**Hand-over note: seated arm and trunk rehabilitation robot**

I visited a start-up run by two physiotherapists. They treat patients who relearn shoulder and trunk movement. The patient sits and holds a handlebar, which the robot lifts, swivels and tilts sideways while a screen shows the exercise. They want the first units in clinics this year and 12 a year after that, and they expect changes. Works cost should be about €20,000.

**Patient**
- Up to 135 kg, with a sitting height up to 970 mm. Seat height adjusts by at least 130 mm. Each foot is held at a distance that suits the leg.
- Ribs are supported on both sides, with 250 N on each side. Without tools, the supports adjust by 400 mm in height and 200 mm in the width between them.

**Movement**
- 300 N at the hands in any direction, also on one grip alone.
- 500 mm of powered vertical travel across all patients, and 300 mm for the tallest.
- Swivel ±40°, tilt ±20°, at 200 mm/s and 20°/s or faster.
- It must measure the patient's force, so that it can help or resist.

**Safety**
- Nothing that the robot moves may come down on the patient's head, even if the electronics fail.
- It stops when the patient lets go. In a power cut the bar stays up and can be raised by hand.
- IEC 60601-1 applies. Supply is 230 V, with 1,000 W for the robot.

**Room**
- A bay of 1.8 by 1.5 m for the robot, including the bar's whole movement, under a 3 m ceiling. The screen may stand outside it. No fixing to floor or walls.
- It comes through a 900 mm door in pieces and goes together with hand tools. At most 300 kg, screen included.
- The therapist reaches the patient's shoulders from behind, so whatever stands still behind the seat stays below 1.2 m.

## Design

## What 300 N on one grip means

The bar is 893 mm wide, with grips that slope down at 60°. The middle of a grip lies 347 mm beside the tilt axis and 338 mm below it.

- **Tilt:** in the worst direction the lever is √(347² + 338²) = 484 mm, so 300 N asks 145 N m. At the grip's very end it is √(428² + 478²) = 642 mm, and 193 N m.
- **Swivel:** with the bar tilted 25° the lever is 347 cos 25° + 338 sin 25° = 457 mm, which asks 137 N m.
- **Column:** with the bar swivelled 45° and tilted 25°, one grip is 1.05 m ahead of the column. Pulled down, it gives 315 N m, plus about 140 N m from the weight of boom and head (estimate).
- **Floor:** saddle, foot cradles and column share one platform, so the patient's pull closes within the machine and needs no floor bolts.

## One column behind the patient

The patient sits with the back to the column. The boom passes over the head and holds the bar in front.

| Choice | Alternative | Why it loses |
|---|---|---|
| Single column and boom | Two-post frame | The tilting bar sweeps 1.23 m. With 60 mm hand gaps and 80 mm posts the frame is 1.51 m wide, just over the bay's 1.5 m side. Along the 1.8 m side it leaves a 1.5 m platform no slack. Its two lifts would also have to keep step |
| Three purpose-built axes | Industrial arm for 30 kg | It would use up the cost aim by itself |
| Three-stage telescope | Two stages | To keep two pad rings 325 mm apart engaged after the 500 mm asked, the fixed tube must reach about 1,270 mm; the limit is 1,200 mm |
| Ball screw | Trapezoidal screw | At about 30% efficiency, 1,061 N needs 2.8 N m; the 400 W servo gives 1.27 N m |
| Hand-set rib supports | Motorised supports | They are set once per patient; motors add cost and no exercise |

## A telescope that doesn't jam

The sliding stages run on acetal pads in two rings, 325 mm apart. The column moment puts 455 / 0.325 = 1,400 N on a pad of 70 by 40 mm, about 0.5 MPa. Shims set the play, and set screws on two faces take up wear from outside.

Lift force, with a friction coefficient of 0.1 assumed:
- patient: 300 N
- moving weight: 49 kg, counting half the middle stage, 481 N
- pad friction: 280 N in each sliding stage, but each slides only half the lift's travel in the tube around it, so 280 N in all

That is 1,061 N. The servo gives 2π × 1.27 × 0.9 / 0.005, about 1,430 N, at 3,000 rpm × 5 mm = 250 mm/s. A sideways pull of 300 N twists the stages by the same 315 N m and loads the pads' edges, at most 35 mm from their middle. That presses with at least 315 / 0.035 = 9,000 N in all and adds 900 N of friction. The same pressure, shared unevenly between the pads, also holds the weight's 140 N m. So with the moving weight the lift needs at least 481 + 900 = 1,381 N, nearly all of the servo's rated force. For short efforts the servo gives up to 2,860 N, at a lower speed. The true friction is to be tested.

The 16 by 5 screw stands 752 mm tall. With a free top and a 13 mm root it would whirl at about 1,000 rpm. A steady plate, guided by eight glides in the inner stage, raises that to about 4,370 rpm.

Two wire ropes move the middle stage half as far as the inner one. If it stayed down, the inner stage's foot would rise past its lower pads.

## Keeping the machinery off the head

The lowest point over the patient is the rubber nose under the bar's hub, at 1,371 mm. The crown of a 970 mm sitter on the raised saddle is at about 1,550 mm. A fixed stop 25 mm above that crown would take about 200 mm of travel from everyone.

So the stop is adjustable. A rod hangs from the mast, and a collar indexed on it in 25 mm steps lands on a buffer on the fixed tube. The nose then stops at up to 1,671 mm, without screw, nut or software. Full motor force plus weight, 3,340 N, puts 3,340 / 28.3 = 118 MPa of shear on the 6 mm pin. The blow of a lift that runs onto the buffer at full speed comes on top; pin and buffer must be worked out for it. The lower limit switch reads the collar, so it follows the setting.

## Swivel and tilt from one set of parts

Both axes use the same 80 W gearmotor and the same size of 120:1 strain wave reducer, which saves on variety.

- **Torque:** 1.43 × 120 × 0.7 = 120 N m continuous and 216 N m peak, against 145 N m needed at mid-grip and 193 N m at its end. Full one-handed force is therefore for short efforts only.
- **Speed:** 24°/s.
- **Bearing:** 300 N on the middle of the lower grip acts at up to 0.68 m from the swivel's cross-roller bearing: 204 N m against 258 N m. At that grip's very end it is about 250 N m, to which the weight of the tilted bar and hub must still be added; only then is it known whether a separate bearing is needed. This sets the bar's length: with legs 60 mm longer it would be about 267 N m, slightly over. The price is less room for the hands, 325 mm of straight grip each.

The tilt motor sits 128 mm above its axis and drives by belt. In line, the drive would reach 205 mm toward the patient at the axis's height, instead of 118 mm.

Friction in the gears hides the patient's effort from the motor current, so a six-axis force sensor sits between tilt link and hub. If it parts, a pin in a slotted link catches the bar.

The handlebar is 25 by 2 mm tube. From the hub's edge to mid-grip is 318 mm: 95.4 N m / 770 mm³ = 124 MPa, so it is S355. The 8.5 mm bolt holes, 15 mm inside the hub's edge, aren't in that sum; their stress under a fore-and-aft pull, with fatigue, has to be worked out. The boom's 80 by 40 by 4 mm tube sees about 40 MPa at the mast.

## Holding the ribs

A carriage on the column carries two towers, each with a curved arm. Trapezoidal screws hold their setting without a brake. Each arm is two 16 mm rails, one above the other, with thin skins closing the gap between them. A roller trolley carries the pad along it. A steel web fills the root. Where it ends, 250 N at a lever of at most 0.41 m gives at most about 127 MPa of bending in the rails, skins not counted. The pads stand about 0.2 m above the arm's middle, which also twists it. Without help from ribs and skins the upper rail would take 125 + 250 × 0.2 / 0.13 = 510 N, about 520 MPa, more than S355 bears. Their share must be worked out, or the rails made thicker; then the twist is to be tested.

## Made twelve at a time

No mould or die pays at this volume, and drawings will change. Most parts start as tube, bar or plate.

| Pieces | Material | Process and what it asks |
|---|---|---|
| Platform frame, arches, fixed column | S235 | Sawn or laser-cut, welded; critical threads and seats cut after welding |
| Deck | 5052, 6 mm | Laser-cut; saves about 27 kg against steel |
| Sliding stages | S235 hollow section | Four faces milled from 6 to 4 mm wall, PTFE coat |
| Gooseneck | S355 tube, S235 gussets | Mitred, welded |
| Slide pads | Acetal | Milled |
| Head plates and blocks | Mostly 6061; swivel housing S235 | Laser-cut, sawn or milled; paired dowel holes reamed in one set-up |
| Tilt shaft | 42CrMo4 | Turned, keyways milled |
| Arm rails, handlebar | S355 | Bent |
| Arm skins | 5052, 2 mm | Laser-cut, rolled, deburred by hand |
| Foot cradles | PA12 | Powder-printed |
| Rib cushions | Foam | Routed |
| Trays and box covers | DC01; axis box cover 5052 | Laser-cut, folded |

Motors, reducers, screws, guides, gas spring, saddle, sensors, medical power supply, screen and floor ramp are bought.

## Leads that follow the bar

A spiral cord inside the column stretches with the lift and ends in a socket under the mast. Leads continue through the boom, then hang in a slack bow near the swivel axis. Two relays in series cut the head motors. Either relay also cuts the lift.

## Putting it together

1. Set up the platform and bolt on the arches.
2. Build the column: the drive goes in from below, the sliding stages from above. Add the carriage, then bolt the column to the arches.
3. Add towers, arms and pads.
4. Fit stop rod, gooseneck and head.
5. With the lift low, align the screw under its nut and tighten the drive plate. Its 11 mm holes leave 1.5 mm each way round the M8 bolts.
6. Fit saddle, foot cradles and screen, and lay the ramp over the screen's leads.

Two hatches reach the grease nipple and the ropes. Both sliding stages come out upward once the gooseneck is off and the screws at their feet are out.

## Check against the brief

- **Patient weight, 135 kg:** the gas spring and saddle are to be load-tested.
- **Seat and feet:** met; 150 mm of height, and 925 mm of slide for each foot.
- **Rib supports:** adjustment met, 479 mm in height and 220 mm in width. The arm rails carry 250 N in bending, but with the twist it isn't shown; the arms' twist, the pad trolleys and the grip of the clamp knobs are to be tested.
- **300 N at the hands:** met on swivel and tilt for short efforts at mid-grip, with 145 of 216 N m. It isn't shown at a grip's very end, where tilt asks 193 of 216 N m at an assumed gear efficiency and the swivel's bearing carries 250 of 258 N m, both without the bar's own weight. Above 120 N m it isn't continuous; the physiotherapists must say how long an effort lasts. Lifting against a full sideways pull asks nearly all of the lift's rated force, or more if the pads rub harder than assumed; it is to be tested.
- **Vertical travel:** met; 604 mm overall, 379 mm for the tallest.
- **Angles:** ±45° swivel met. ±25° tilt is met higher up; low down, the controller limits it to keep the grips off the rib pads. No hard stop guards that gap. So the therapist also sets the collar high enough for the grips to clear the pads at full tilt; even its top step leaves 604 − 300 = 304 mm of travel.
- **Speed:** met, 250 mm/s and 24°/s.
- **Force measurement:** provided; accuracy to be tested.
- **Head clearance:** met for the parts overhead, with the nose at 1,596 mm for the tallest, provided the collar's pin stands the blow at full speed and the therapist sets the collar. It can be forgotten, so the controller drops the collar's height after each patient and starts no exercise without a new one. Before the next patient sits down the bar is lowered to the collar, as only there does the limit switch give the collar's height. The bar then goes up again to let the patient in. Once the patient sits, the controller compares the collar's height with the pads and with the crown, as the posture sensor sees it from above, and refuses to start if the collar is too low. The sensor's error, over hair too, must first be measured against the 25 mm gap. The grips pass beside the face; their clearance there is to be tested.
- **Letting go, power cut:** grip switches, spring-applied brakes and a socket for winding the lift up with a ratchet are provided; to be tested.
- **IEC 60601-1:** to be tested.
- **Supply:** 230 V met, 1,000 W not shown yet. With lift and head at their peaks the robot would draw more, so the controller holds the lift to its rated 10 A at 48 V. With both head motors at their peak that makes 480 + 346 W, and 36 W for the electronics: 862 W, or about 960 W from the mains at an assumed 90% efficiency. At 86% it would pass 1,000 W, so the supply's true efficiency is needed, or a lower limit on the head motors. The 1,061 N needed still moves at full speed. At the lift's peak of 2,860 N the motor's losses of about 80 W grow fourfold, which leaves (480 − 320) × 0.9 / 2,860, about 50 mm/s. The screen trolley has its own isolating transformer.
- **Bay and ceiling:** met, 1.52 by 1.23 m with the foot cradles fully forward, and 2.71 m high, with the screen trolley outside the bay. Leads to the screen cross the floor and could trip someone. So they run straight along the patient's right under a rubber ramp, 12 mm high, and the patient gets on from the left. They lie bare only at the ramp's ends, close to the arches and to the trolley.
- **Freestanding:** met for exercise loads, which close within the platform; someone leaning on the bar of an empty machine is to be tested.
- **Door and hand tools:** met, 804 mm over the platform's feet; the large sections are screwed together.
- **Behind the seat:** met, 1,137 mm at the towers' handwheels with the carriage at its highest.
- **Mass, 300 kg:** estimated at 246 kg, possibly up to 280 kg; to be weighed.
- **Volume, 12 a year:** served by processes without moulds or dies. The date of the first units is to be confirmed.
- **€20,000:** not costed. Shared drives, hand-set supports and no tooling serve it.

## Open points

- **Holds up its release:** the measurement of the posture sensor's error, on which the check of the collar rests; and the sums for the collar's pin, the handlebar's bolt holes, the arms' twist, the swivel's bearing and the mains power.

design.py (build123d, millimetres) builds the pieces and their assembly, and ends with product, the parts list, where each made piece names the folder of its shop programs. Its other words: bodies: what moves as one, the first standing still; joins: how the copies of a body hold; joints: a tree, each at 0 in the pose drawn; stops: copies that meet at the end of a range; couples: gears, screws, belts and cables; cables: drawn only; order: each copy with the way it comes from, and how far; show: about six seconds of the product at work; beside: lies by the product; seat: steadied by a rider; carries: the load of its use; yearly: how many are made in a year; spec: the ratings, loads, sizes and flows of such a product; drives: what moves each axis; tools: tool points with their payload; tolerances: datums, sizes and fits that matter, by piece. Part 1 of 6:

FILE: design.py
"""Seated upper-limb and trunk rehabilitation robot.

A three-stage telescopic column lifts a gooseneck. From its nose hangs a head that swivels and tilts a
handlebar and measures the patient's force. A cross beam on the column carries two curved arms with
rib pads, set by handwheels. The patient sits on a saddle, with the feet in sliding cradles.
"""
import functools
from collections import defaultdict, namedtuple
from contextlib import contextmanager
from math import asin, atan2, cos, degrees, hypot, radians, sin, tan

from build123d import *


# ---------------------------------------------------------------- screws
CLEARANCE = {3: 3.4, 4: 4.5, 5: 5.5, 6: 6.6, 8: 9, 10: 11}
PITCH = {3: 0.5, 4: 0.7, 5: 0.8, 6: 1, 8: 1.25, 10: 1.5}
SUNK_HEAD = 2.24  # ISO 10642 head, in diameters
DRILL_POINT = 0.3  # length of a 118 degree point, in diameters
LEAD_IN, WELD_CHAMFER = 0.5, 2.5
SEAT_FIT, SHAFT_FIT, NOSE_FIT = 0.02, 0.01, 0.006  # N7 bearing seats, k5 journals
DRIVE_FIT = 0.02  # holes and keyways that are tight on a pin or key
DOWEL_D, DOWEL_L, LONG_DOWEL_L, DOWEL_ROOM = 6, 20, 35, 2
DOWEL_TIGHT, DOWEL_SLIP, DOWEL_DEPTH = DOWEL_D - DRIVE_FIT, DOWEL_D + DRIVE_FIT, DOWEL_L / 2 + DOWEL_ROOM
STOUT_DOWEL_D, STOUT_DOWEL_L = 8, 24
DIAMOND_D, DIAMOND_LAND, DIAMOND_FLANK = DOWEL_D - 0.01, 1, 30  # a bought unit stands on one round dowel and one diamond pin, with the g6 head of DIN 6321 C
DOWEL_POSITION = 0.02  # the zone of each hole where two round dowels join two made pieces

# ---------------------------------------------------------------- platform
PLATFORM_FRONT, PLATFORM_REAR, PLATFORM_W, PLATFORM_TOP = -1310, 190, 800, 60
PLATFORM_L, PLATFORM_X = PLATFORM_REAR - PLATFORM_FRONT, (PLATFORM_FRONT + PLATFORM_REAR) / 2
DECK_END, DECK_T = -165, 6
DECK_L, DECK_X = DECK_END - PLATFORM_FRONT, (DECK_END + PLATFORM_FRONT) / 2
BASE_L, BASE_X = PLATFORM_REAR - DECK_END, (PLATFORM_REAR + DECK_END) / 2
FRAME_TUBE = (40, 40, 4)
FRAME_D = FRAME_TUBE[0]
FRAME_Z = PLATFORM_TOP - DECK_T - FRAME_D / 2
SIDE_RAIL_Y, END_RAIL_X = (PLATFORM_W - FRAME_D) / 2, (PLATFORM_L - FRAME_D) / 2
BEARER_L = DECK_L - 1.5 * FRAME_D
BEARER_X = PLATFORM_FRONT + FRAME_D + BEARER_L / 2
BEARER_Y = (-290, -140, 0, 140, 290)
SIDE_SCREWS, BEARER_SCREWS = (-680, -370, -120, 120, 370, 680), (-515, -200, 130, 300, 480)
FEET = (-620, -230, 230, 620)
FOOT_BOSS = (24, 8)
SLOT_W, SLOT_FRONT = 14, -1220
CRADLE_SLOT_Y, CRADLE_SLOT_END, SEAT_SLOT_Y, SEAT_SLOT_END = 220, -195, 60, -290
SLOT_NUT, SLOT_NUT_PITCH, SLOT_CHANNEL = (110, 25, 8), 70, (30, 15, 2)
TICK_PITCH, TICK_W, TICK_L, TICK_DEPTH, TICK_Y = 25, 0.8, (28, 16), 0.3, 48  # the scale that the seat is set by
CRADLE_L, CRADLE_W, CRADLE_SOLE, CRADLE_RIM, CRADLE_WAIST, CRADLE_WALL = 310, 130, 10, 34, 20, 6
KEEL_L, KEEL_H, KEEL_PLAY = 100, 5, 0.4
THUMB_HEAD, THUMB_WELL, THUMB_L = (22, 4), (30, 5), 20
CRADLE_X = {-1: -1025, 1: -1100}

# ---------------------------------------------------------------- saddle
SEAT_X, SEAT_RANGE = -518, (-90, 60)
SEAT_FOOT, SEAT_SOCKET = (125, 160, 6), (54, 5, 94)
SEAT_PLATE_Z, SEAT_SCREWS = 420, (90, 70)
GAS_SPRING_D, GAS_SPRING_L, GAS_PISTON_D, GAS_TAPER_D = 44, 220, 36, 28
SADDLE_ROWS = [  # x from the post, half width, underside and top from the seat plate
    (-180, 25, -10, 24), (-171, 70, -45, 34), (-148, 115, -80, 40), (-100, 158, -108, 48), (-40, 172, -108, 68),
    (10, 175, -96, 104), (55, 170, -80, 122), (100, 150, -58, 104), (130, 105, -30, 72), (142, 40, 0, 42)]

# ---------------------------------------------------------------- arches
ARCH_TUBE = (80, 40, 3)
ARCH_X = (-120, 90)
ARCH_LEG_Y, ARCH_KNEE_Z, ARCH_TOP, ARCH_SLOPE = 345, 193, 330, 50
ARCH_Z = ARCH_TOP - ARCH_TUBE[1] / 2
ARCH_SLOPE_L = (ARCH_Z - ARCH_KNEE_Z) / sin(radians(ARCH_SLOPE))
ARCH_HALF = ARCH_LEG_Y - ARCH_SLOPE_L * cos(radians(ARCH_SLOPE))
SHOE, SHOE_PITCH = (88, 50, 20), 32
ARCH_LEG_L = ARCH_KNEE_Z - PLATFORM_TOP - SHOE[2]
ARCH_BOLTS = (-100, -40, 40, 100)
ARCH_SLEEVE = (16, 2.5)

# ---------------------------------------------------------------- telescopic column
LIFT_RANGE, LIFT_OVERRUN = (-20, 620), 18  # from buffer to buffer; the limit switches answer so much sooner
FOOT_PLATE_T, FOOT_PLATE_Y = 12, (150, 250, 200)  # half widths: front, middle, rear
COLUMN_Z = ARCH_TOP + FOOT_PLATE_T
OUTER, MIDDLE, INNER = 130, 111, 96
STAGE_WALL, STAGE_R, STAGE_SKIM = 6, 9, 2  # hot-finished hollow section; the two sliding stages are skimmed true on all four faces
SKIMMED_WALL = STAGE_WALL - STAGE_SKIM
OUTER_BORE, MIDDLE_BORE, INNER_BORE = OUTER - 2 * STAGE_WALL, MIDDLE - 2 * SKIMMED_WALL, INNER - 2 * SKIMMED_WALL
OUTER_TOP, MIDDLE_TOP, INNER_TOP = 1077, 1179, 1281
MIDDLE_Z, INNER_Z = 346, 400
TOP_PLATE_T, PLUG_T, PLUG_SCREWS = 10, 12, (-18, 0, 18)
OUTER_L, MIDDLE_L, INNER_L = OUTER_TOP - COLUMN_Z, MIDDLE_TOP - MIDDLE_Z, INNER_TOP - TOP_PLATE_T - INNER_Z
PAD, PAD_PEG, PAD_PITCH, PAD_DROPS = (70, 40, 2.4), (10.09, 4), 44, (25, 350)
PEG_HOLE, PAD_SHIM_T = 10, 1
TakeUp = namedtuple("TakeUp", "faces m length")  # set screws behind the pads of two faces take up their wear from outside
OUTER_TAKE_UP, MIDDLE_TAKE_UP, TAKE_UP_SCREWS = TakeUp(((-1, 0), (0, 1)), 6, 6), TakeUp(((1, 0), (0, 1)), 3, 3), (18, 22)
HATCH, HATCH_R, HATCH_Z, HATCH_COVER, HATCH_SCREWS = (70, 120), 12, 420, (94, 140, 1.5), (82, 110)  # in the rear and the far face
KEY_HOLE_D, NOZZLE_HOLE_D, NIPPLE_AT = 12, 10, (-7, 21.5, -5)
SEAM_X, SEAM = -37, (4, 0.5)  # grooves are given as diameter and depth
STAY_D, STAY_WALL, STAY_X, STAY_Y, STAY_TOP, STAY_R = 40, 2, 97, 150, 677, 70
WING_X, WING = -14, (6, 120, 66)
STAY_RISE, STAY_RUN = STAY_TOP - STAY_R - COLUMN_Z, STAY_X - STAY_R - WING_X
DRIVE_PLATE_X, DRIVE_PLATE_W, DRIVE_PLATE_T = (-70, 48), 172, 10
DRIVE_BOLTS = [(x, y) for x in (-40, 25) for y in (-75, 75)]
DRIVE_BOLT_HOLE, M8_WASHER_T = 11, 1.6
DRIVE_Z = ARCH_TOP - DRIVE_PLATE_T
HOUSING_D, HOUSING_L, HOUSING_PCD, HOUSING_ROOM = 80, 80, 56, 40
THRUST_BEARING, THRUST_LIP = (12, 32, 16), 27
SERVO_PILOT, SERVO_PCD = 50, 70  # 60 mm servo flange
COUPLING_Z, COUPLING_SCREWS, COUPLING_BORES, COUPLING_KEY_L = 254, (8, 29), (14, 10), 12
KEYS = {10: (3, 1.2), 12: (4, 1.5), 14: (5, 2), 16: (5, 2)}  # DIN 6885, by shaft: width, and height over the shaft
BALL_SCREW_D, BALL_SCREW_LEAD, BALL_NUT_D, BALL_NUT_L, BALL_NUT_PCD = 16, 5, 28, 40, 38  # SFU1605
CORNER, BUFFER_X = 33, -33  # rods and lead stand in the corners of the inner stage
LIFT_BUFFER, ROD_BUFFER = (20, 15), (20, 40)
BUFFER_POST_L = INNER_Z + LIFT_RANGE[0] - ARCH_TOP - LIFT_BUFFER[1]
STEADY_Z, STEADY_T, STEADY_ROD_D, STEADY_BEARING = INNER_Z + PLUG_T + LIFT_RANGE[1] + ROD_BUFFER[1], 8, 12, (8, 22, 7)  # 608
STEADY_GAP, GLIDE_PLAY = 1.5, 0.1  # to the inner stage's bore, from the steady plate and from its glides
STEADY_SIDE = INNER_BORE - 2 * STEADY_GAP
GLIDE_HEAD, GLIDE_PEG, GLIDE_HOLE = (7, STEADY_GAP - GLIDE_PLAY), (4.08, 3.5), (4, 4)
GLIDE_PITCH, NOTCH_GLIDE_PITCH = 36, 56  # each pair straddles the tube's seam, the rear one the notch too
ROD_HOLE, CONDUIT, FERRULE = 14, (14, 0.5), (5, 4)
# A bar on the middle stage carries two sheaves: a rope under the lower one draws the stage up, a rope over the upper one draws it down
SHEAVE_D, SHEAVE_RIM, SHEAVE_W, SHEAVE_POCKET, SHEAVE_HEAD, SHEAVE_STEM = 30, 33, 7, 34, 38, 12
ROPE_D, ROPE_X, ROPE_HOLE, ROPE_SLOT, TENSIONER_L = 1.5, 30, 2.5, 3.5, 45
SHEAVE_BAR_T, SHEAVE_SPACER, SHEAVE_SCREWS = 15, (32, 24), (20, 8)  # the screws: apart, and above the lower sheave's axle
LOW_SHEAVE, HIGH_SHEAVE = (6.5, MIDDLE_Z + 16), (-2.5, INNER_Z + PLUG_T + FERRULE[1] + (LIFT_RANGE[1] + SHEAVE_HEAD) / 2 + 5)  # y and z
# The lower stop is set for each patient: a collar, indexed on a rod that hangs from the mast, lands on a shelf on the column's far face
STOP_ROD_AT, STOP_ROD_D, STOP_ROD_L = (20, 88), 16, 900
INDEX_PIN_D, INDEX_PITCH, INDEX_HOLES, INDEX_STROKE, PLUNGER_L = 6, 25, 13, 9, 20
STOP_COLLAR, STOP_BUFFER, STOP_SHELF, STOP_SHELF_Z, SWITCH_CHEEK_T = (32, 30, 36), (30, 16), (42, 45, 12), 1017, 8  # the collar: width, reach from the rod, height
COLLAR_Z = STOP_SHELF_Z + STOP_BUFFER[1] - LIFT_RANGE[0]
# Both limit switches read what the screw drives: the lower one meets the collar wherever that is set, the upper one loses the rod's end
SWITCH_GAP, SWITCH_L = 1.5, 30
LOW_SWITCH_Z, HIGH_SWITCH_Z = STOP_SHELF_Z + STOP_BUFFER[1] + LIFT_OVERRUN, INNER_TOP - STOP_ROD_L + LIFT_RANGE[1] - LIFT_OVERRUN
CORD_D, CORD_SOCKET_D, CORD_SOCKET_Y, CORD_SOCKET_TAIL, CORD_PLUG, CORD_PLUG_Z = 9, 20, 22, 8, (24, 45), INNER_TOP + 4.5
CORD_BUSH_D = CONDUIT[0] - 2 * CONDUIT[1]

# ---------------------------------------------------------------- gooseneck
NECK_TUBE = (80, 40, 4)
FLANGE, FLANGE_T, FLANGE_BOLTS, FLANGE_HOLE = 100, 8, (68, 60), 26
KNEE_Z, NECK_SLOPE = 1600, 40
BOOM_Z = 1920
MAST_Z, BOOM_TOP = INNER_TOP + FLANGE_T, BOOM_Z + NECK_TUBE[1] / 2
SLOPE_L = (BOOM_Z - KNEE_Z) / sin(radians(NECK_SLOPE))
BOOM_X = -SLOPE_L * cos(radians(NECK_SLOPE))
KNEE_LEG, BOOM_LEG, GUSSET_T, GUSSET_W = 100, 165, 4, 60
MAST_RIB, MAST_RIB_Y = (28, 180, 6), 15
BOOM_LEAD_X, BOOM_LEAD_D, BOOM_SLEEVE, BOOM_NOSE = -435, 20, (14, 2.5), 62

# ---------------------------------------------------------------- head
SWIVEL_X, SWIVEL_POSE, SWIVEL_SWING = -742, 22, 47  # the swings end on buffers, two degrees past the work
TILT_Z, TILT_POSE, TILT_SWING = 1700, 6, 27
# Strain wave units, each with a cross-roller bearing in its output; screws are given as pitch circle, count and size
Reducer = namedtuple("Reducer", "d length flange proud screws output_screws bore")
GEAR_DOWELS = [(-22, 0), (22, 0)]
NOSE_BEARING, SHAFT_BEARING, SHAFT_BEARING_LIP, SHAFT_SPACER = (8, 22, 7), (12, 24, 6), 20, (15, 3)  # 608 and 6901 carry the tilt shaft
SWIVEL_GEAR = Reducer(d=115, length=36, flange=90, proud=13, screws=(104, 8, 5), output_screws=(76, 8, 5), bore=0)
TILT_GEAR = Reducer(d=107, length=32, flange=82, proud=10, screws=(96, 10, 5), output_screws=(64, 8, 6), bore=NOSE_BEARING[1] + 0.03)
GEAR_RATIO, GEAR_PILOT, PILOT_PLAY, GEAR_BEARING_L, GEAR_PLAY = 120, (50, 7), 0.04, 10, 0.05
HEAD_PLATE_Z, HEAD_PLATE_T, HEAD_PLATE_R, HEAD_PLATE_END, HEAD_PLATE_W = 1872, 10, 46, 92, 64
HEAD_PLATE_TOP = HEAD_PLATE_Z + HEAD_PLATE_T
NOSE_R, NOSE_T, NOSE_END = 80, 15, 180
NOSE_Z = BOOM_Z - NECK_TUBE[1] / 2 - NOSE_T
BOOM_L = BOOM_X - SWIVEL_X - BOOM_NOSE
CHEEK_T, CHEEK_FRONT, CHEEK_SCREWS, CHEEK_BOLTS = 6, 72, (86, 112, 138, 164), (88, 166)
SADDLE_BLOCK, SADDLE_BLOCK_X, SADDLE_BLOCK_SCREWS = (60, 80, 25), 142, (-22, 0, 22)
STOP_PEG, STOP_PEG_R, HOME_AT, LOCK_AT, LOCK_EAR_W, LOCK_STUD = (20, 12), 68, (68, 45), (66, 205), 24, 40  # places by radius and angle
LANTERN_D, LANTERN_L, LANTERN_WEB, LANTERN_PCD = 76, 20, 6, 63
GEARMOTOR_D, GEARMOTOR_L, GEARMOTOR_PILOT, GEARMOTOR_PCD, GEARMOTOR_SHAFT = 52, 140, 26, 40, (12, 34)
(KEY_W, KEY_PROUD), KEY_L = KEYS[GEARMOTOR_SHAFT[0]], 16
NECK, NECK_Z, NECK_TOP_SCREWS, NECK_SCREWS, NECK_SCREW_Y = (60, 40), 56, (44, 24), (65, 84), 13  # heights from the tilt axis
NECK_L = HEAD_PLATE_Z - TILT_Z - NECK_Z
NECK_DOWEL_DEPTH = 13
BEARING_PLATE_W, BEARING_PLATE_T, BEARING_PLATE_TOP = 60, 15, 96
SENSOR_PLATE_W, SENSOR_PLATE_T, SENSOR_PLATE_RISE, SENSOR_PLATE_SCREWS, MAGNET_X = 60, 8, 58, (64, 79), -42
CAP_DEPTH, CAP_WALL, CAP_SCREWS = 18, 2, [(-19, 68), (19, 68), (0, -23)]
SENSOR_BOARD, SENSOR_BOARD_Z, SENSOR_BOARD_HOLES, SENSOR_BOARD_GAP = (46, 74), 22, [(y, z) for y in (-18, 18) for z in (16, 54)], 10
BOARD_T = 1.6
BELT_CENTRES, PULLEY_TEETH, BELT_W, BELT_SHIM_T = 128, 28, 20, 2  # HTD 480-8M-20
PULLEY_R, PULLEY_X, PULLEY_W, PULLEY_FLANGE = 34.95, 46, 28, 75
TILT_SHAFT_NOSE, TILT_SHAFT_TAIL, TILT_SHAFT_COLLAR_D, TILT_SHAFT_END_D = -6, 118, 15, 10
MOTOR_PLATE_X, MOTOR_PLATE_T, MOTOR_PLATE_Y, MOTOR_PLATE_DROP, MOTOR_PLATE_PITCH = 78, 10, (-48, 32), 36, 40
SENSOR_ARM_D, SENSOR_ARM_AT, SENSOR_ARM_PATH = 10, (-36, -24), (12, 64, 35, 100, 26, 35, 27)  # run, bend, radius, ...
SENSOR_DISC, SENSOR_DISC_SEAT, SENSOR_DISC_TURN, SENSOR_BARREL, SENSOR_BARREL_AT, SENSOR_BARREL_PITCH = (92, 18), 26, -20, (32, 36), (14, 16), 14
DISC_PEG, DISC_PEG_AT = (12, 14), (0, -30)
LINK_T, LINK_HALF, LINK_R, LINK_DROP, LINK_FOOT_T, LINK_FOOT_END = 15, 42, 5.5, 56, 10, -76
LINK_X = NECK[0] / 2 - TILT_GEAR.length - TILT_GEAR.proud
TILT_BUFFER, TILT_BUFFER_AT, HORN_W = (20, 10), (-20, 68), 16
CELL_D, CELL_H, CELL_X, CELL_SCREWS = 58, 46, -18, (36, 22)
CELL_FOOT = (40, 50, 30)
CELL_Z = -LINK_DROP - LINK_FOOT_T
HUB_X, HUB_FRONT, HUB_W, HUB_H, HUB_CAP_T, HUB_GAP = 16, -60, 150, 60, 25, 0.5
BAR_Z = CELL_Z - CELL_H - CELL_FOOT[2] - HUB_H / 2
HUB_BOLT_Y, HUB_SCREWS = 60, [(y, z) for y in (-15, 15) for z in (-17, 0, 17)]
HUB_PLATE_T, HUB_PLATE_W, HUB_PLATE_H, TONGUE_W, TONGUE_DROP, POINTER_Z = 6, 180, 72, 22, 122, -84
SAFETY_LINK, SAFETY_LINK_Y, SAFETY_SLOT, SAFETY_SET_Z, CATCH_Z = (25, 15, 72), -64, (14, 32), -6.5, -118
CATCH_T, CATCH_Y, CATCH_SCREWS, CATCH_PIN = 12, -48, (-45, -21), (12, 20)
BAR_D, BAR_WALL, BAR_HALF, BAR_R, BAR_BEND, BAR_LEG, BAR_RAKE, GRIP_D = 25, 2, 222, 50, 60, 325, 3, 36  # longer legs would overload the swivel's bearing
GRIP_SWITCH, GRIP_SWITCH_TAIL = (8, 1.5), 6

# ---------------------------------------------------------------- trunk support
Guide = namedtuple("Guide", "rail block holes rows m every")
NARROW = Guide(rail=(15, 10), block=(59, 32), holes=(25, 25), rows=(0,), m=3, every=1)  # miniature profile rails, size 15
WIDE = Guide(rail=(42, 9.5), block=(74, 60), holes=(35, 45), rows=(-11.5, 11.5), m=4, every=2)
GUIDE_H, GUIDE_PITCH, GUIDE_SINK = 16, 40, 4.5
CARRIAGE_RANGE, WIDTH_RANGE, ARM_RANGE = (-130, 170), (-90, 20), (-50, 70)
BEAM_Z, BEAM_H, BEAM_HALF, BEAM_BACK_T, BEAM_BAR, BEAM_END_T = 691, 278, 326, 5, 50, 10
RAIL_SEAT = 1  # depth of the milled seats of the column's rails
BEAM_REAR = RAIL_SEAT - OUTER / 2 - GUIDE_H
BEAM_FRONT = BEAM_REAR - BEAM_BACK_T - BEAM_BAR
BEAM_RAIL_Z, BEAM_RAIL_L = (BEAM_H - BEAM_BAR) / 2, 640
BEAM_SCREWS, BEAM_END_SCREWS = (-280, -160, -80, 80, 160, 280), 28
COLUMN_RAIL_Y, COLUMN_RAIL_L, COLUMN_RAIL_Z, CARRIAGE_BLOCK_Z = 44, 580, 711, 105
LEAD = 4  # Tr16x4 and Tr20x4
NUT_L, NUT_W, NUT_SCREWS, NUT_COVER, NUT_SPACER_T = 30, 42, (16, 32), 6, 20
BUSH, BUSH_FLANGE = (12, 16, 10), (24, 2)
END_SHIM_T, END_PLAY = 1, 0.2  # each shim is chosen, 0.2 to 1.8, from the gap as measured between shoulder and bush, to leave this play
HEIGHT_SENSOR, HEIGHT_SENSOR_Z, HEIGHT_SENSOR_SCREWS, WIRE_STUD_Z, WIRE_EYE = (36, 30, 45), 972, (24, 33), 69, (8, 1)  # reads the carriage by a draw wire
JACK_BRACKET, JACK_BRACKET_PITCH, JACK_KNOB_D, JACK_BEARING = 45, 26, 70, (12, 26, 9)  # 51101
JACK_X, JACK_Y, JACK_NUT_Z, JACK_POST_D = BEAM_REAR + JACK_BRACKET + 10 + NUT_COVER, -212, 620, 28
JACK_POST_L = JACK_NUT_Z + CARRIAGE_RANGE[0] - NUT_L / 2 - JACK_BEARING[2] - BUSH_FLANGE[1] - COLUMN_Z
JACK_KNOB_Z = JACK_NUT_Z + CARRIAGE_RANGE[1] + NUT_L / 2
TOWER_Y, TOWER_H, TOWER_BACK_T, TOWER_CAP_T, TOWER_COVER_T = 268, 344, 10, 12, 2
TOWER_REAR = BEAM_FRONT - GUIDE_H
TOWER_DEPTH, TOWER_IN, TOWER_OUT, TOWER_WING = 64, -30, 37, -88  # across from the tower's screw
TOWER_BLOCKS, TOWER_RAIL_L, TOWER_CAP_SCREWS, TOWER_COVER_SCREWS = (-58, 2), 340, (-20, 26), (-18, -32, -46)
WIDTH_SHOULDER = BEAM_HALF - BUSH_FLANGE[1] - END_SHIM_T - END_PLAY / 2
WIDTH_NUT_Y = WIDTH_SHOULDER - WIDTH_RANGE[1] - NUT_L / 2
WIDTH_SCREW_X = TOWER_REAR + NUT_SPACER_T + 8 + NUT_COVER
BRACKET_T, BRACKET_Y, ARM_BLOCK_Z = 8, (-62, 31), 62
BRACKET_H = TOWER_H - (ARM_RANGE[1] - ARM_RANGE[0])
BRACKET_X = TOWER_REAR - TOWER_BACK_T - GUIDE_H
TOWER_SCREW_X = BRACKET_X - BRACKET_T - 8 - NUT_COVER
TOWER_SHOULDER = TOWER_H / 2 - BUSH_FLANGE[1] - END_SHIM_T - END_PLAY / 2  # the upper one; the lower one bears the arm's weight on its bush
HANDWHEEL_D, HANDWHEEL_HUB, HANDWHEEL_SET = 108, 28, 9
ARM_Z, ARM_Y = BEAM_Z - (ARM_RANGE[0] + ARM_RANGE[1]) / 2, 222
ARM_RUN, ARM_KICK, ARM_KICK_R, ARM_LINK, ARM_R, ARM_TIP = 170, 47, 80, 32, 320, 38
RAIL_D, RAIL_Z = 16, 65
RIB, RIB_SCREW_Z, WEB_TAIL = (10, 12), 35, 14  # ribs and web lie between the skins
WEB_SCREWS, RIB_ANGLES, STOP_ANGLES = (55, 162), (38, 12, -11, -34), (43.5, -34)  # angles from the arc's crown
SKIN_T, SKIN_H, SKIN_GAP, SKIN_INSET = 2, 110, 5.06, 10
TROLLEY_ANGLE, TROLLEY_PLATE, TROLLEY_T, TROLLEY_Z = 36, (56, 96), 8, 75
ROLLER_OFFSET, ROLLER_ANGLES, ROLLER_HOLE = 17.05, {1: 6.2, -1: 7}, 7  # the rollers are set against the rail in their holes
ROLLER = (22, 11)  # it passes above and outside the ribs' welds
SPINE, SPINE_X, SPINE_PITCH, BUFFER = (12, 30), -17, 16, (12, 10)
SLIDE, SLIDE_X, SLIDE_PLAY, SLIDE_STOPS = (142, 30, 20), -110, 0.1, (26, -77)
SLIDE_STOP_Y = 9
SLIDE_GUIDE, SLIDE_GUIDE_SCREWS = (40, 54, 32), (24, 42)
PAD_POST_D, PAD_POST_X, PAD_POST_L, PAD_Z = 16, -95, 150, 897
PAD_RANGE, POST_FLAT, POST_TENON_L, POST_KEY_L = (-40, 19), 5.5, 5.5, 70
PAD_AT, PAD_BACK, PAD_ARM_T, CUSHION, CUSHION_R = (-58, 30), (128, 74, 4), 6, (168, 120, 36), 12  # pad from its post: along, inward
FOLD_D, FOLD_DEPTH, FOLD_START, FOLD_PITCH, FOLD_STEP = 8, 3, 42, 16, 20  # the gathers round the cushion's back

# ---------------------------------------------------------------- electrics
PAN_T, SPACER_L, SUPPLY_TRAY_DEPTH = 1.5, 50, 90
TRAY, TRAY_X, TRAY_Y, TRAY_SPACERS = (124, 160), -15, 168, [(x, y) for x in (-48, 0) for y in (-70, 70)]
SUPPLY_X, SUPPLY_SCREWS, TRAY_PORT_X, INLET_HOLE, INLET_PITCH = -18, (60, 100), 35, (27, 32), 36
RESISTOR_X, RESISTOR_PITCH, EARTH_AT, BOND_AT = 42, 50, (42, -50), (52, -22)
ROCKER_HOLE, SWITCH_TABS, VENT_W, SLIT_W = (12.9, 19.2), [(x, y) for x in (-3.5, 3.5) for y in (3.5, -3.5)], 5, 9.5
RISER = (20, 122)
BOX, BOX_Z, BOX_BACK_T, BOX_SPACERS, BOX_PORTS, BOX_PORT_DROP, STOP_AT = (120, 200), 953, 5, (80, 180), (-26, 0, 26), 16.5, (15, 30)
CONTROL_BOARD, CONTROL_BOARD_HOLES, BOARD_GAP = (104, 120), (96, 112), 6
AXIS_BOX_X, AXIS_BOX_SPACERS, AXIS_BOX_SCREWS = -575, (100, 180), (44, 130)
AXIS_BOARD, AXIS_BOARD_HOLES, AXIS_BOARD_Y = (104, 82), (96, 74), {"swivel": 42, "tilt": -42}
PORT_D, LOOM_D, TIE_W, GLAND_L = 20, 15, 4.8, 20
CLIP_T, CLIP_REACH, COLUMN_CLIPS, NECK_CLIP, FOOT_CLIP = 1.2, 7, (27, 700), (11.5, 1818), (-38, 236)
CONTROL_PLUGS = {"supply": (-42, -22), "head": (8, -51), "drive": (-30, -51), "limits": (45, -38.5), "trolley stop": (45, -19), "stop": (45, 0), "height": (45, 14)}
AXIS_PLUGS = {"bus": (-45, -4), "motor": (8, 34), "home": (44, 20)}
SENSOR_PLUGS = {"bus": (19, 43), "force": (19, 32), "pointer": (19, 24), "left grip": (19, 26.5), "right grip": (19, 29), "posture": (-19, 35)}

# ---------------------------------------------------------------- screen trolley
CART_AT, CART_TURN = (-2607, -28), -27
CART_Z, CART_T, CART_CORNERS, CART_WAIST, CART_LOBE = 99, 8, [(-110, 205), (320, 185)], 45, 26
CART_POST, CART_POST_L, CART_GUSSET = (80, 40, 2.5), 1288, (110, 90, 6)
CART_RIB, CART_RIB_Y = (-30, 240, 55), 30
CART_STOP_Z = 970
CART_FLUTE, CART_FLUTE_Y, CART_TIES, CART_LEAD = (12, 0.8), 14, (375, 545), (-10, 46)
SCREEN, SCREEN_Z, SCREEN_BEZEL, VESA, VESA_PLATE = (740, 480, 85), 1274, 28, 200, (230, 6)
SHELF_T, SHELF_R, SHELF_BACK, SHELF_SCREWS, SHELF_PAD = 5, 8, 90, (40, 26), (8, 64, 50)
KEY_SHELF, KEY_SHELF_Z, KEY_SLOPE, KEYBOARD, KEYBOARD_SCREWS = (135, 295), 865, 24, (120, 334, 14), (80, 260)  # the shelf lies under the keyboard, and is narrow enough to be tumbled
SHELF, SHELF_Z, COMPUTER, COMPUTER_X, COMPUTER_SCREWS, ISOLATOR = (160, 280), 680, (100, 160, 42), 105, (60, 176), (100, 190, 72)
FLOOR_RAMP, RAMP_CHANNEL, RAMP_AT = (2150, 80, 12), (30, 7), (-1420, PLATFORM_W / 2 + 45)


# ================================================================ features
X, Y, Z = Vector(1, 0, 0), Vector(0, 1, 0), Vector(0, 0, 1)
SIDES = (-1, 1)
ON_BASE = (Align.CENTER, Align.CENTER, Align.MIN)
Bore = namedtuple("Bore", "kind at way d depth blind pitch", defaults=(False, None))
bores = []


def piece(make):
    """Builds a piece once, and keeps the list of its holes and threads with it."""
    @functools.cache
    @functools.wraps(make)
    def built(*sizes):
        bores.clear()
        part = make(*sizes)
        part.bores = list(bores)
        return part
    return built


def polar(r, angle):
    return r * cos(radians(angle)), r * sin(radians(angle))


def ring_of(pcd, z=0):
    """Four points on a pitch circle, on the diagonals."""
    return [(*polar(pcd / 2, 45 + 90 * k), z) for k in range(4)]


def bolt_circle(screws, z=0):
    pcd, count, _ = screws
    return [(*polar(pcd / 2, 360 / count * (k + 0.5)), z) for k in range(count)]


def grid(a, b):
    """The corners of a centred rectangle."""
    return [(i * a / 2, j * b / 2) for i in SIDES for j in SIDES]


def rail_holes(length, every=1):
    """The holes that a rail is screwed by, counted from both ends."""
    last = (length - 20) // GUIDE_PITCH * GUIDE_PITCH // 2
    return sorted({s * x for x in range(last, -1, -every * GUIDE_PITCH) for s in SIDES})


def facing(points, way):
    return Locations(*[Plane(origin=Vector(p), z_dir=way).location for p in points])


def block(x, y, z, mode=Mode.ADD):
    """A box between two values on each axis; a single value is a centred size."""
    spans = [v if isinstance(v, tuple) else (-v / 2, v / 2) for v in (x, y, z)]
    with Locations(tuple((a + b) / 2 for a, b in spans)):
        Box(*(abs(b - a) for a, b in spans), mode=mode)


def rounds(points, way, d, length, mode=Mode.ADD):
    with facing(points, way):
        Cylinder(d / 2, length, align=ON_BASE, mode=mode)


def cones(points, way, d, length, depth=None):
    """depth: where the cone is cut short."""
    depth = depth or length
    with facing(points, way):
        Cone(d / 2, d / 2 * (1 - depth / length), depth, align=ON_BASE, mode=Mode.SUBTRACT)


def note(kind, points, way, *sizes):
    bores.extend(Bore(kind, tuple(Vector(p)), tuple(Vector(way)), *sizes) for p in points)


def drilled(points, way, d, depth, blind=False, kind="drill"):
    rounds(points, way, d, depth, Mode.SUBTRACT)
    if blind:
        cones([Vector(p) + way * depth for p in points], way, d, DRILL_POINT * d)
    note(kind, points, way, d, depth, blind)


def clear(points, way, m, depth):
    drilled(points, way, CLEARANCE[m], depth)


def reamed(points, way, d, depth, blind=False):
    """A blind hole has half a millimetre of its drill left under it."""
    rounds(points, way, d, depth, Mode.SUBTRACT)
    if blind:
        core = round(d - 0.3, 1)
        rounds(points, way, core, depth + 0.5, Mode.SUBTRACT)
        cones([Vector(p) + way * (depth + 0.5) for p in points], way, core, DRILL_POINT * core)
    note("ream", points, way, d, depth, blind)


def countersunk(points, way, m, depth):
    drilled(points, way, CLEARANCE[m], depth, kind="sink")
    cones(points, way, SUNK_HEAD * m, SUNK_HEAD * m / 2)


def tapped(points, way, m, depth, blind=False, pitch=None):
    """A blind thread has three pitches of core hole under it."""
    rounds(points, way, m, depth, Mode.SUBTRACT)
    if blind:
        core, ends = m - PITCH[m], [Vector(p) + way * depth for p in points]
        rounds(ends, way, core, 3 * PITCH[m], Mode.SUBTRACT)
        cones([p + way * 3 * PITCH[m] for p in ends], way, core, DRILL_POINT * core)
    note("tap", points, way, m, depth, blind, pitch or PITCH[m])


def stud(at, way, m, length, pitch=None):
    rounds([at], way, m, length)
    note("stud", [at], way, m, length, False, pitch or PITCH[m])


def outline(plane, corners, radius=0):
    with BuildSketch(plane) as sketch:
        Polygon(*corners, align=None)
        if radius:
            fillet(sketch.vertices(), radius)
    return sketch.sketch


def panel(plane, a, b, radius=0):
    """A rectangle between two values on each axis; a single value is a centred size."""
    (a0, a1), (b0, b1) = [v if isinstance(v, tuple) else (-v / 2, v / 2) for v in (a, b)]
    return outline(plane, [(a0, b0), (a1, b0), (a1, b1), (a0, b1)], radius)


def stadium(plane, length, width, at=(0, 0), turn=0):
    with BuildSketch(plane) as sketch:
        with Locations(at):
            SlotOverall(length, width, rotation=turn)
    return sketch.sketch


def disc(plane, d, bore=0):
    with BuildSketch(plane) as sketch:
        Circle(d / 2)
        if bore:
            Circle(bore / 2, mode=Mode.SUBTRACT)
    return sketch.sketch


def key_section(d, length, z, fit=0):
    """A parallel key's outline on the floor of its keyway, on the +X side of a shaft along Z."""
    w, proud = KEYS[d]
    return stadium(Plane.YZ.offset(d / 2 + proud - w), length, w - fit, (0, z), 90)


def hub_keyway(d, z):
    w, proud = KEYS[d]
    block((0, d / 2 + proud + 0.3), w, z, Mode.SUBTRACT)


def groove(at, out, size, length):
    """A shallow round groove that runs up a face from its lower end."""
    d, depth = size
    rounds([Vector(at) + out * (d / 2 - depth)], Z, d, length, Mode.SUBTRACT)


def turned(profile):
    """Revolves (radius, z) corners about Z."""
    revolve(outline(Plane.XZ, profile), Axis.Z)


def box_tube(size, span, bevels=(0, 0), along=Plane.YZ):
    """Hollow section with corners of twice the wall; its ends lean over the section's height."""
    w, h, wall = size
    start, end = span if isinstance(span, tuple) else (-span / 2, span / 2)
    extra = [h if b else 0 for b in bevels]
    with BuildSketch(along.offset(start - extra[0])) as section:
        RectangleRounded(w, h, 2 * wall)
        RectangleRounded(w - 2 * wall, h - 2 * wall, wall, mode=Mode.SUBTRACT)
    extrude(section.sketch, end - start + sum(extra))
    for at, bevel, keep in zip((start, end), bevels, (Keep.TOP, Keep.BOTTOM)):
        if bevel:
            split(bisect_by=Plane(along.z_dir * at, z_dir=along.z_dir - along.y_dir * tan(radians(bevel))), keep=keep)


def course(start, heading, legs):
    """The edges of a plane path: a number is a straight, (angle, radius) a bend to the left."""
    at, edges = Vector(*start), []
    for leg in legs:
        ahead = Vector(*polar(1, heading))
        if isinstance(leg, tuple):
            angle, r = leg
            end = at + Vector(*polar(2 * r * abs(sin(radians(angle / 2))), heading + angle / 2))
            edges.append(Edge.make_tangent_arc(at, ahead, end))
            heading += angle
        else:
            end = at + ahead * leg
            edges.append(Edge.make_line(at, end))
        at = end
    return Wire(edges)


def swept(path, d, bore=0):
    sweep(disc(Plane(path @ 0, z_dir=path % 0), d, bore), path)


def beside(legs, offset):
    """The same path, offset to its left."""
    return [(leg[0], leg[1] - offset * (1 if leg[0] > 0 else -1)) if isinstance(leg, tuple) else leg for leg in legs]


def strip(plane, start, heading, legs, t):
    """The section of a bent sheet that lies left of the path."""
    inner = Vector(*start) + Vector(*polar(t, heading + 90))
    a, b = course(start, heading, legs), course((inner.X, inner.Y), heading, beside(legs, t))
    ends = [Edge.make_line(a @ k, b @ k) for k in (0, 1)]
    return plane * Face(Wire([*a.edges(), *b.edges(), *ends]))


def pan(size, depth=SPACER_L):
    """A folded pan, open to +Z, with open corners and an inner radius of one thickness."""
    (a, b), wall = size, depth - PAN_T
    for plane, width, length in ((Plane.XZ, a, b), (Plane.YZ, b, a)):
        legs = [wall, (90, 2 * PAN_T), width - 4 * PAN_T, (90, 2 * PAN_T), wall]
        extrude(strip(plane, (-width / 2, depth + PAN_T), -90, legs, PAN_T), length / 2 - 3 * PAN_T, both=True)


# ================================================================ platform
SIDE_HOLES = [(PLATFORM_X + x, s * SIDE_RAIL_Y) for x in SIDE_SCREWS for s in SIDES]
TOP_HOLES = SIDE_HOLES + [(BEARER_X + x, y) for x in BEARER_SCREWS for y in BEARER_Y]
SHOE_HOLES = [(x + i * SHOE_PITCH / 2, s * ARCH_LEG_Y) for x in ARCH_X for i in SIDES for s in SIDES]
FLAT_MITRE = Plane((0, 0, 0), x_dir=-Z, z_dir=X)
TICKS = [(x - DECK_X, TICK_L[k % 2]) for k, x in enumerate(range(SLOT_FRONT + TICK_PITCH, SEAT_SLOT_END, TICK_PITCH))]


@piece
def make_side_rail():
    with BuildPart() as part:
        box_tube(FRAME_TUBE, 2 * END_RAIL_X, (-45, 45), FLAT_MITRE)
        tapped([(x, 0, FRAME_D / 2) for x in SIDE_SCREWS], -Z, 4, FRAME_TUBE[2])
        clear([(x, 0, -FRAME_D / 2) for x in FEET], Z, 8, FRAME_TUBE[2])
    return part.part


@piece
def make_end_rail():
    with BuildPart() as part:
        box_tube(FRAME_TUBE, 2 * SIDE_RAIL_Y, (-45, 45), FLAT_MITRE)
        drilled([(0, 0, -FRAME_D / 2)], Z, 5, FRAME_TUBE[2])  # vent
    return part.part


@piece
def make_cross_rail():
    with BuildPart() as part:
        box_tube(FRAME_TUBE, PLATFORM_W - 2 * FRAME_D)
        drilled([(0, 0, -FRAME_D / 2)], Z, 5, FRAME_TUBE[2])  # vent
    return part.part


@piece
def make_bearer():
    with BuildPart() as part:
        box_tube(FRAME_TUBE, BEARER_L)
        tapped([(x, 0, FRAME_D / 2) for x in BEARER_SCREWS], -Z, 4, FRAME_TUBE[2])
    return part.part


@piece
def make_slot_channel():
    """Lies under a slot of the deck, and keeps its nut within reach of the screws."""
    w, h, wall = SLOT_CHANNEL
    with BuildPart() as part:
        block(BEARER_L, w, (0, h))
        block(BEARER_L, w - 2 * wall, (wall, h), Mode.SUBTRACT)
    return part.part


@piece
def make_foot_boss():
    side, t = FOOT_BOSS
    with BuildPart() as part:
        block(50, side, (0, t))
        tapped([(0, 0, t)], -Z, 8, t)
    return part.part


@piece
def make_deck():
    with BuildPart() as part:
        extrude(panel(Plane.XY, DECK_L, PLATFORM_W, 2), DECK_T)
        for y, end in ((CRADLE_SLOT_Y, CRADLE_SLOT_END), (SEAT_SLOT_Y, SEAT_SLOT_END)):
            for s in SIDES:
                extrude(stadium(Plane.XY, end - SLOT_FRONT, SLOT_W, ((end + SLOT_FRONT) / 2 - DECK_X, s * y)), DECK_T, mode=Mode.SUBTRACT)
        with BuildSketch(Plane.XY.offset(DECK_T)) as scale_marks:
            for x, length in TICKS:
                with Locations((x, TICK_Y - length / 2)):
                    Rectangle(TICK_W, length)
        extrude(scale_marks.sketch, -TICK_DEPTH, mode=Mode.SUBTRACT)
        countersunk([(x - DECK_X, y, DECK_T) for x, y in TOP_HOLES if x < DECK_END], -Z, 4, DECK_T)
    return part.part


@piece
def make_base_plate():
    with BuildPart() as part:
        extrude(panel(Plane.XY, BASE_L, PLATFORM_W, 2), DECK_T)
        countersunk([(x - BASE_X, y, DECK_T) for x, y in TOP_HOLES if x > DECK_END], -Z, 4, DECK_T)
        clear([(x - BASE_X, y, DECK_T) for x, y in SHOE_HOLES], -Z, 8, DECK_T)
    return part.part


@piece
def make_slot_nut():
    length, width, t = SLOT_NUT
    with BuildPart() as part:
        block(length, width, (0, t))
        tapped([(s * SLOT_NUT_PITCH / 2, 0, t) for s in SIDES], -Z, 6, t)
    return part.part


@piece
def make_foot_cradle():
    """A sole with a toe and a heel cup; its keel runs in the deck's slot, and two sunk thumb screws clamp the deck between sole and nut."""
    screws = [(s * SLOT_NUT_PITCH / 2, 0, CRADLE_SOLE) for s in SIDES]
    with BuildPart() as part:
        extrude(stadium(Plane.XY, CRADLE_L, CRADLE_W), CRADLE_RIM)
        chamfer(part.edges().group_by(Axis.Z)[0], 5)
        extrude(stadium(Plane.XY.offset(CRADLE_SOLE), CRADLE_L - 2 * CRADLE_WALL, CRADLE_W - 2 * CRADLE_WALL), CRADLE_RIM, mode=Mode.SUBTRACT)
        fillet(part.edges().group_by(Axis.Z)[-1], 2)
        for x0, x1 in ((-118, -78), (-15, 55)):  # the rim dips at the ball and the arch of the foot
            dip = [(x0, CRADLE_WAIST), (x1, CRADLE_WAIST), (x1 + 20, CRADLE_RIM + 1), (x0 - 20, CRADLE_RIM + 1)]
            extrude(outline(Plane.XZ, dip), CRADLE_W, both=True, mode=Mode.SUBTRACT)
        extrude(stadium(Plane.XY, KEEL_L, SLOT_W - 2 * KEEL_PLAY), -KEEL_H)
        drilled(screws, -Z, *THUMB_WELL)
        clear(screws, -Z, 6, CRADLE_SOLE + KEEL_H)
    return part.part


@piece
def make_seat_foot():
    a, b, t = SEAT_FOOT
    with BuildPart() as part:
        extrude(panel(Plane.XY, a, b, 20), t)
        clear([(x, y, t) for x, y in grid(SLOT_NUT_PITCH, 2 * SEAT_SLOT_Y)], -Z, 6, t)
    return part.part


@piece
def make_seat_socket():
    d, wall, length = SEAT_SOCKET
    r = GAS_SPRING_D / 2 + 0.05
    with BuildPart() as part:
        turned([(r, 0), (d / 2, 0), (d / 2, length - 1), (d / 2 - 1, length), (r + 1, length), (r, length - 1)])
        tapped([(0, d / 2, length - 20)], -Y, 5, wall + 1)
    return part.part


# ================================================================ arches
@piece
def make_arch_shoe():
    a, b, t = SHOE
    with BuildPart() as part:
        block(a, b, (0, t))
        tapped([(s * SHOE_PITCH / 2, 0, 0) for s in SIDES], Z, 8, t)
    return part.part


@piece
def make_arch_leg():
    with BuildPart() as part:
        box_tube(ARCH_TUBE, (0, ARCH_LEG_L), (0, (90 - ARCH_SLOPE) / 2))
    return part.part


@piece
def make_arch_slope():
    with BuildPart() as part:
        box_tube(ARCH_TUBE, (0, ARCH_SLOPE_L), (-(90 - ARCH_SLOPE) / 2, ARCH_SLOPE / 2))
    return part.part


@piece
def make_arch_top():
    with BuildPart() as part:
        box_tube(ARCH_TUBE, 2 * ARCH_HALF, (-ARCH_SLOPE / 2, ARCH_SLOPE / 2))
        drilled([(x, 0, ARCH_TUBE[1] / 2) for x in ARCH_BOLTS], -Z, ARCH_SLEEVE[0] + 0.1, ARCH_TUBE[1])
    return part.part


@piece
def make_arch_sleeve():
    """Keeps a column bolt from crushing the tube."""
    d, wall = ARCH_SLEEVE
    with BuildPart() as part:
        extrude(disc(Plane.XY, d, d - 2 * wall), ARCH_TUBE[1] / 2, both=True)
    return part.part


# ================================================================ column
TRAY_HOLES = [(TRAY_X + s * x, s * (TRAY_Y + y)) for x, y in TRAY_SPACERS for s in SIDES]
BOND_HOLES = [(TRAY_X + s * BOND_AT[0], s * (TRAY_Y + BOND_AT[1])) for s in SIDES]
ROD_POINTS = [(CORNER, s * CORNER) for s in SIDES]
LEAD_POINT = (-CORNER, CORNER)
LIFT_ROPE, RETURN_ROPE = [[(ROPE_X, y + way * s * SHEAVE_D / 2) for s in SIDES] for (y, _), way in ((LOW_SHEAVE, 1), (HIGH_SHEAVE, -1))]  # the nut plate's end, then the fixed one
SHEAVE_BAR_X, SHEAVE_STEM_Y = ROPE_X - SHEAVE_W / 2, (LOW_SHEAVE[0] + HIGH_SHEAVE[0]) / 2
SHEAVE_SPACER_T = MIDDLE_BORE / 2 - SHEAVE_BAR_X - SHEAVE_BAR_T
SHEAVE_BAR_Z = (LOW_SHEAVE[1] + HIGH_SHEAVE[1]) / 2
SHEAVE_AXLES = [(y, z - SHEAVE_BAR_Z) for y, z in (LOW_SHEAVE, HIGH_SHEAVE)]  # from the bar's middle
SPACER_HOLES = [(s * SHEAVE_SCREWS[0] / 2, SHEAVE_SCREWS[1]) for s in SIDES]  # from the lower axle
SHEAVE_HOLES = [(LOW_SHEAVE[0] + y, LOW_SHEAVE[1] + z) for y, z in SPACER_HOLES]
ROPE_SLOTS = [[(y + s * SHEAVE_D / 2, z + way * reach) for reach in (0, SHEAVE_HEAD / 2 + 3)] for (y, z), way in zip(SHEAVE_AXLES, (1, -1)) for s in SIDES]
PLUG_SCREW_Z = PLUG_T / 2 + 1
HATCH_FACES = [Plane(way * OUTER / 2 + Z * (HATCH_Z - COLUMN_Z), x_dir=Z.cross(way), z_dir=way) for way in (X, Y)]
WIRE_AT = (BEAM_REAR + SPACER_L + WIRE_EYE[1] / 2, (OUTER + HEIGHT_SENSOR[1]) / 2)
HEIGHT_SENSOR_HOLES = [(s * HEIGHT_SENSOR_SCREWS[0] / 2, s * HEIGHT_SENSOR_SCREWS[1] / 2) for s in SIDES]
SWITCH_CHEEK_X = STOP_ROD_AT[0] + STOP_COLLAR[0] / 2 + 4
BALL_NUT_HOLES = [polar(BALL_NUT_PCD / 2, s * angle) for angle in (45, 90, 135) for s in SIDES]
FOUR_WAYS = (X, Y, -X, -Y)
RAIL_SEAT_W = NARROW.rail[0] + 0.1


def at_z(points, z):
    return [(x, y, z) for x, y in points]


def at_x(points, x):
    return [(x, y, z) for y, z in points]


def stage_tube(size, bore, length):
    stock = bore + 2 * STAGE_WALL
    with BuildSketch() as section:
        RectangleRounded(stock, stock, STAGE_R)
        Rectangle(size, size, mode=Mode.INTERSECT)
        RectangleRounded(bore, bore, STAGE_R - STAGE_WALL, mode=Mode.SUBTRACT)
    extrude(section.sketch, length)

def take_up_points(way, reach, top):
    return [way * reach + way.cross(Z) * a + Z * (top - drop + b) for drop in PAD_DROPS for a, b in grid(*TAKE_UP_SCREWS)]


def peg_holes(size, bore, length, take_up):
    """For two rings of slide pads, which stand still in the tube and bear on the skimmed stage within."""
    for way in FOUR_WAYS:
        reamed([way * size / 2 + way.cross(Z) * s * PAD_PITCH / 2 + Z * (length - drop) for s in SIDES for drop in PAD_DROPS], -way, PEG_HOLE, (size - bore) / 2)
    for way in map(Vector, take_up.faces):
        tapped(take_up_points(way, size / 2, length), -way, take_up.m, (size - bore) / 2)


@piece
def make_foot_plate():
    half, t = ARCH_TUBE[0] / 2, FOOT_PLATE_T
    xs = (ARCH_X[0] - half, ARCH_X[0] + half, ARCH_X[1] - half, ARCH_X[1] + half)
    edge = [(xs[k + i], y) for k, y in enumerate(FOOT_PLATE_Y) for i in (0, 1)]
    with BuildPart() as part:
        extrude(outline(Plane.XY, [(x, -y) for x, y in edge] + edge[::-1], 8), t)
        extrude(panel(Plane.XY, OUTER_BORE, OUTER_BORE, STAGE_R - STAGE_WALL), t, mode=Mode.SUBTRACT)
        clear([(x, y, t) for x in ARCH_X for y in ARCH_BOLTS], -Z, 10, t)
        tapped(at_z(DRIVE_BOLTS, 0), Z, 8, t)
        tapped(at_z(TRAY_HOLES + BOND_HOLES, 0), Z, 4, t)
        tapped([(*FOOT_CLIP, t)], -Z, 4, t)
        reamed([(JACK_X, JACK_Y, 0)], Z, BUSH[1], t)
        drilled([(RISER[0], s * RISER[1], t) for s in SIDES], -Z, PORT_D, t)
        drilled([(STAY_X, s * STAY_Y, t) for s in SIDES], -Z, 6, t)  # vents of the stays
    return part.part


@piece
def make_outer_stage():
    """The far hatch opens on the ball nut's nipple, the rear one on the ropes; with three key holes they reach the screws that free both stages."""
    with BuildPart() as part:
        stage_tube(OUTER, OUTER_BORE, OUTER_L)
        peg_holes(OUTER, OUTER_BORE, OUTER_L, OUTER_TAKE_UP)
        groove((SEAM_X, -OUTER / 2, 0), -Y, SEAM, OUTER_L)
        for face in HATCH_FACES:
            extrude(panel(face, *HATCH, HATCH_R), -STAGE_WALL, mode=Mode.SUBTRACT)
            tapped([face.from_local_coords(p) for p in grid(*HATCH_SCREWS)], -face.z_dir, 4, STAGE_WALL)
        drilled([(x, -OUTER / 2, INNER_Z + PLUG_SCREW_Z - COLUMN_Z) for x in PLUG_SCREWS], Y, KEY_HOLE_D, STAGE_WALL)
        for s in SIDES:
            y, middle = s * COLUMN_RAIL_Y, COLUMN_RAIL_Z - COLUMN_Z
            extrude(stadium(Plane.YZ.offset(-OUTER / 2), COLUMN_RAIL_L + RAIL_SEAT_W, RAIL_SEAT_W, (y, middle), 90), RAIL_SEAT, mode=Mode.SUBTRACT)
            tapped([(RAIL_SEAT - OUTER / 2, y, middle + z) for z in rail_holes(COLUMN_RAIL_L)], X, NARROW.m, STAGE_WALL - RAIL_SEAT)
        tapped([(WIRE_AT[0] + x, OUTER / 2, HEIGHT_SENSOR_Z - COLUMN_Z - z) for x, z in HEIGHT_SENSOR_HOLES], -Y, 4, STAGE_WALL)
        tapped([(OUTER / 2, y, BOX_Z - COLUMN_Z + z) for y, z in grid(*BOX_SPACERS)], -X, 4, STAGE_WALL)
        tapped([(OUTER / 2, s * COLUMN_CLIPS[0], COLUMN_CLIPS[1] - COLUMN_Z) for s in SIDES], -X, 4, STAGE_WALL)
    return part.part


@piece
def make_middle_stage():
    with BuildPart() as part:
        stage_tube(MIDDLE, MIDDLE_BORE, MIDDLE_L)
        peg_holes(MIDDLE, MIDDLE_BORE, MIDDLE_L, MIDDLE_TAKE_UP)
        drilled([(NIPPLE_AT[0], MIDDLE / 2, INNER_Z + NIPPLE_AT[2] - MIDDLE_Z)], -Y, NOZZLE_HOLE_D, SKIMMED_WALL)  # for the grease gun
        countersunk([(MIDDLE / 2, y, z - MIDDLE_Z) for y, z in SHEAVE_HOLES], -X, 5, SKIMMED_WALL)
    return part.part


@piece
def make_hatch_cover():
    a, b, t = HATCH_COVER
    with BuildPart() as part:
        extrude(panel(Plane.XY, a, b, 6), t)
        clear(at_z(grid(*HATCH_SCREWS), t), -Z, 4, t)
    return part.part


@piece
def make_sheave_bar():
    """Its stem passes the nut plate. The pockets keep the ropes in their grooves; should a rope part, the nut plate takes the stage along by a head."""
    t, half, (low, high) = SHEAVE_BAR_T, SHEAVE_HEAD / 2, SHEAVE_AXLES
    with BuildPart() as part:
        for y, z in SHEAVE_AXLES:
            extrude(panel(Plane.YZ, (y - half, y + half), (z - half, z + half), 2), t)
        block((0, t), (SHEAVE_STEM_Y - SHEAVE_STEM / 2, SHEAVE_STEM_Y + SHEAVE_STEM / 2), (low[1], high[1]))
        rounds(at_x(SHEAVE_AXLES, 0), X, SHEAVE_POCKET, SHEAVE_W, Mode.SUBTRACT)
        for (y, start), (_, end) in ROPE_SLOTS:
            block((0, SHEAVE_W), (y - ROPE_SLOT / 2, y + ROPE_SLOT / 2), (start, end), Mode.SUBTRACT)
        clear([(t, *low)], -X, 5, t - SHEAVE_W)
        tapped([(t, *high), *[(t, y, z - SHEAVE_BAR_Z) for y, z in SHEAVE_HOLES]], -X, 5, t - SHEAVE_W)
    return part.part


@piece
def make_sheave_spacer():
    """Lies between the sheave bar and the middle stage's wall, under the inner stage's foot."""
    t = SHEAVE_SPACER_T
    with BuildPart() as part:
        extrude(panel(Plane.YZ.shift_origin((0, 0, SHEAVE_SCREWS[1] / 2)), *SHEAVE_SPACER, 2), t)
        tapped([(t, 0, 0)], -X, 5, t)
        clear(at_x(SPACER_HOLES, t), -X, 5, t)
    return part.part


@piece
def make_stop_rod():
    """Hangs from z = 0; each hole further down sets the lift's lower stop one pitch higher."""
    first = COLLAR_Z + STOP_COLLAR[2] / 2 - INNER_TOP
    with BuildPart() as part:
        rounds([(0, 0, 0)], -Z, STOP_ROD_D, STOP_ROD_L)
        tapped([(0, 0, 0)], -Z, 8, 20, blind=True)
        drilled([(0, STOP_ROD_D / 2, first - k * INDEX_PITCH) for k in range(INDEX_HOLES)], -Y, INDEX_PIN_D + 0.2, STOP_ROD_D)
    return part.part


@piece
def make_stop_collar():
    w, reach, h = STOP_COLLAR
    with BuildPart() as part:
        block(w, (-w / 2, reach), (0, h))
        drilled([(0, 0, h)], -Z, STOP_ROD_D + 0.5, h)
        tapped([(0, reach, h / 2)], -Y, 12, reach - STOP_ROD_D / 2 + 3, pitch=1.5)
    return part.part


@piece
def make_stop_shelf():
    """The rod's axis is the origin."""
    (a, b, t), (x, y) = STOP_SHELF, STOP_ROD_AT
    with BuildPart() as part:
        block((SWITCH_CHEEK_X - x - a, SWITCH_CHEEK_X - x), (OUTER / 2 - y, OUTER / 2 - y + b), (-t, 0))
        drilled([(0, 0, 0)], -Z, STOP_ROD_D + 4, t)
    return part.part
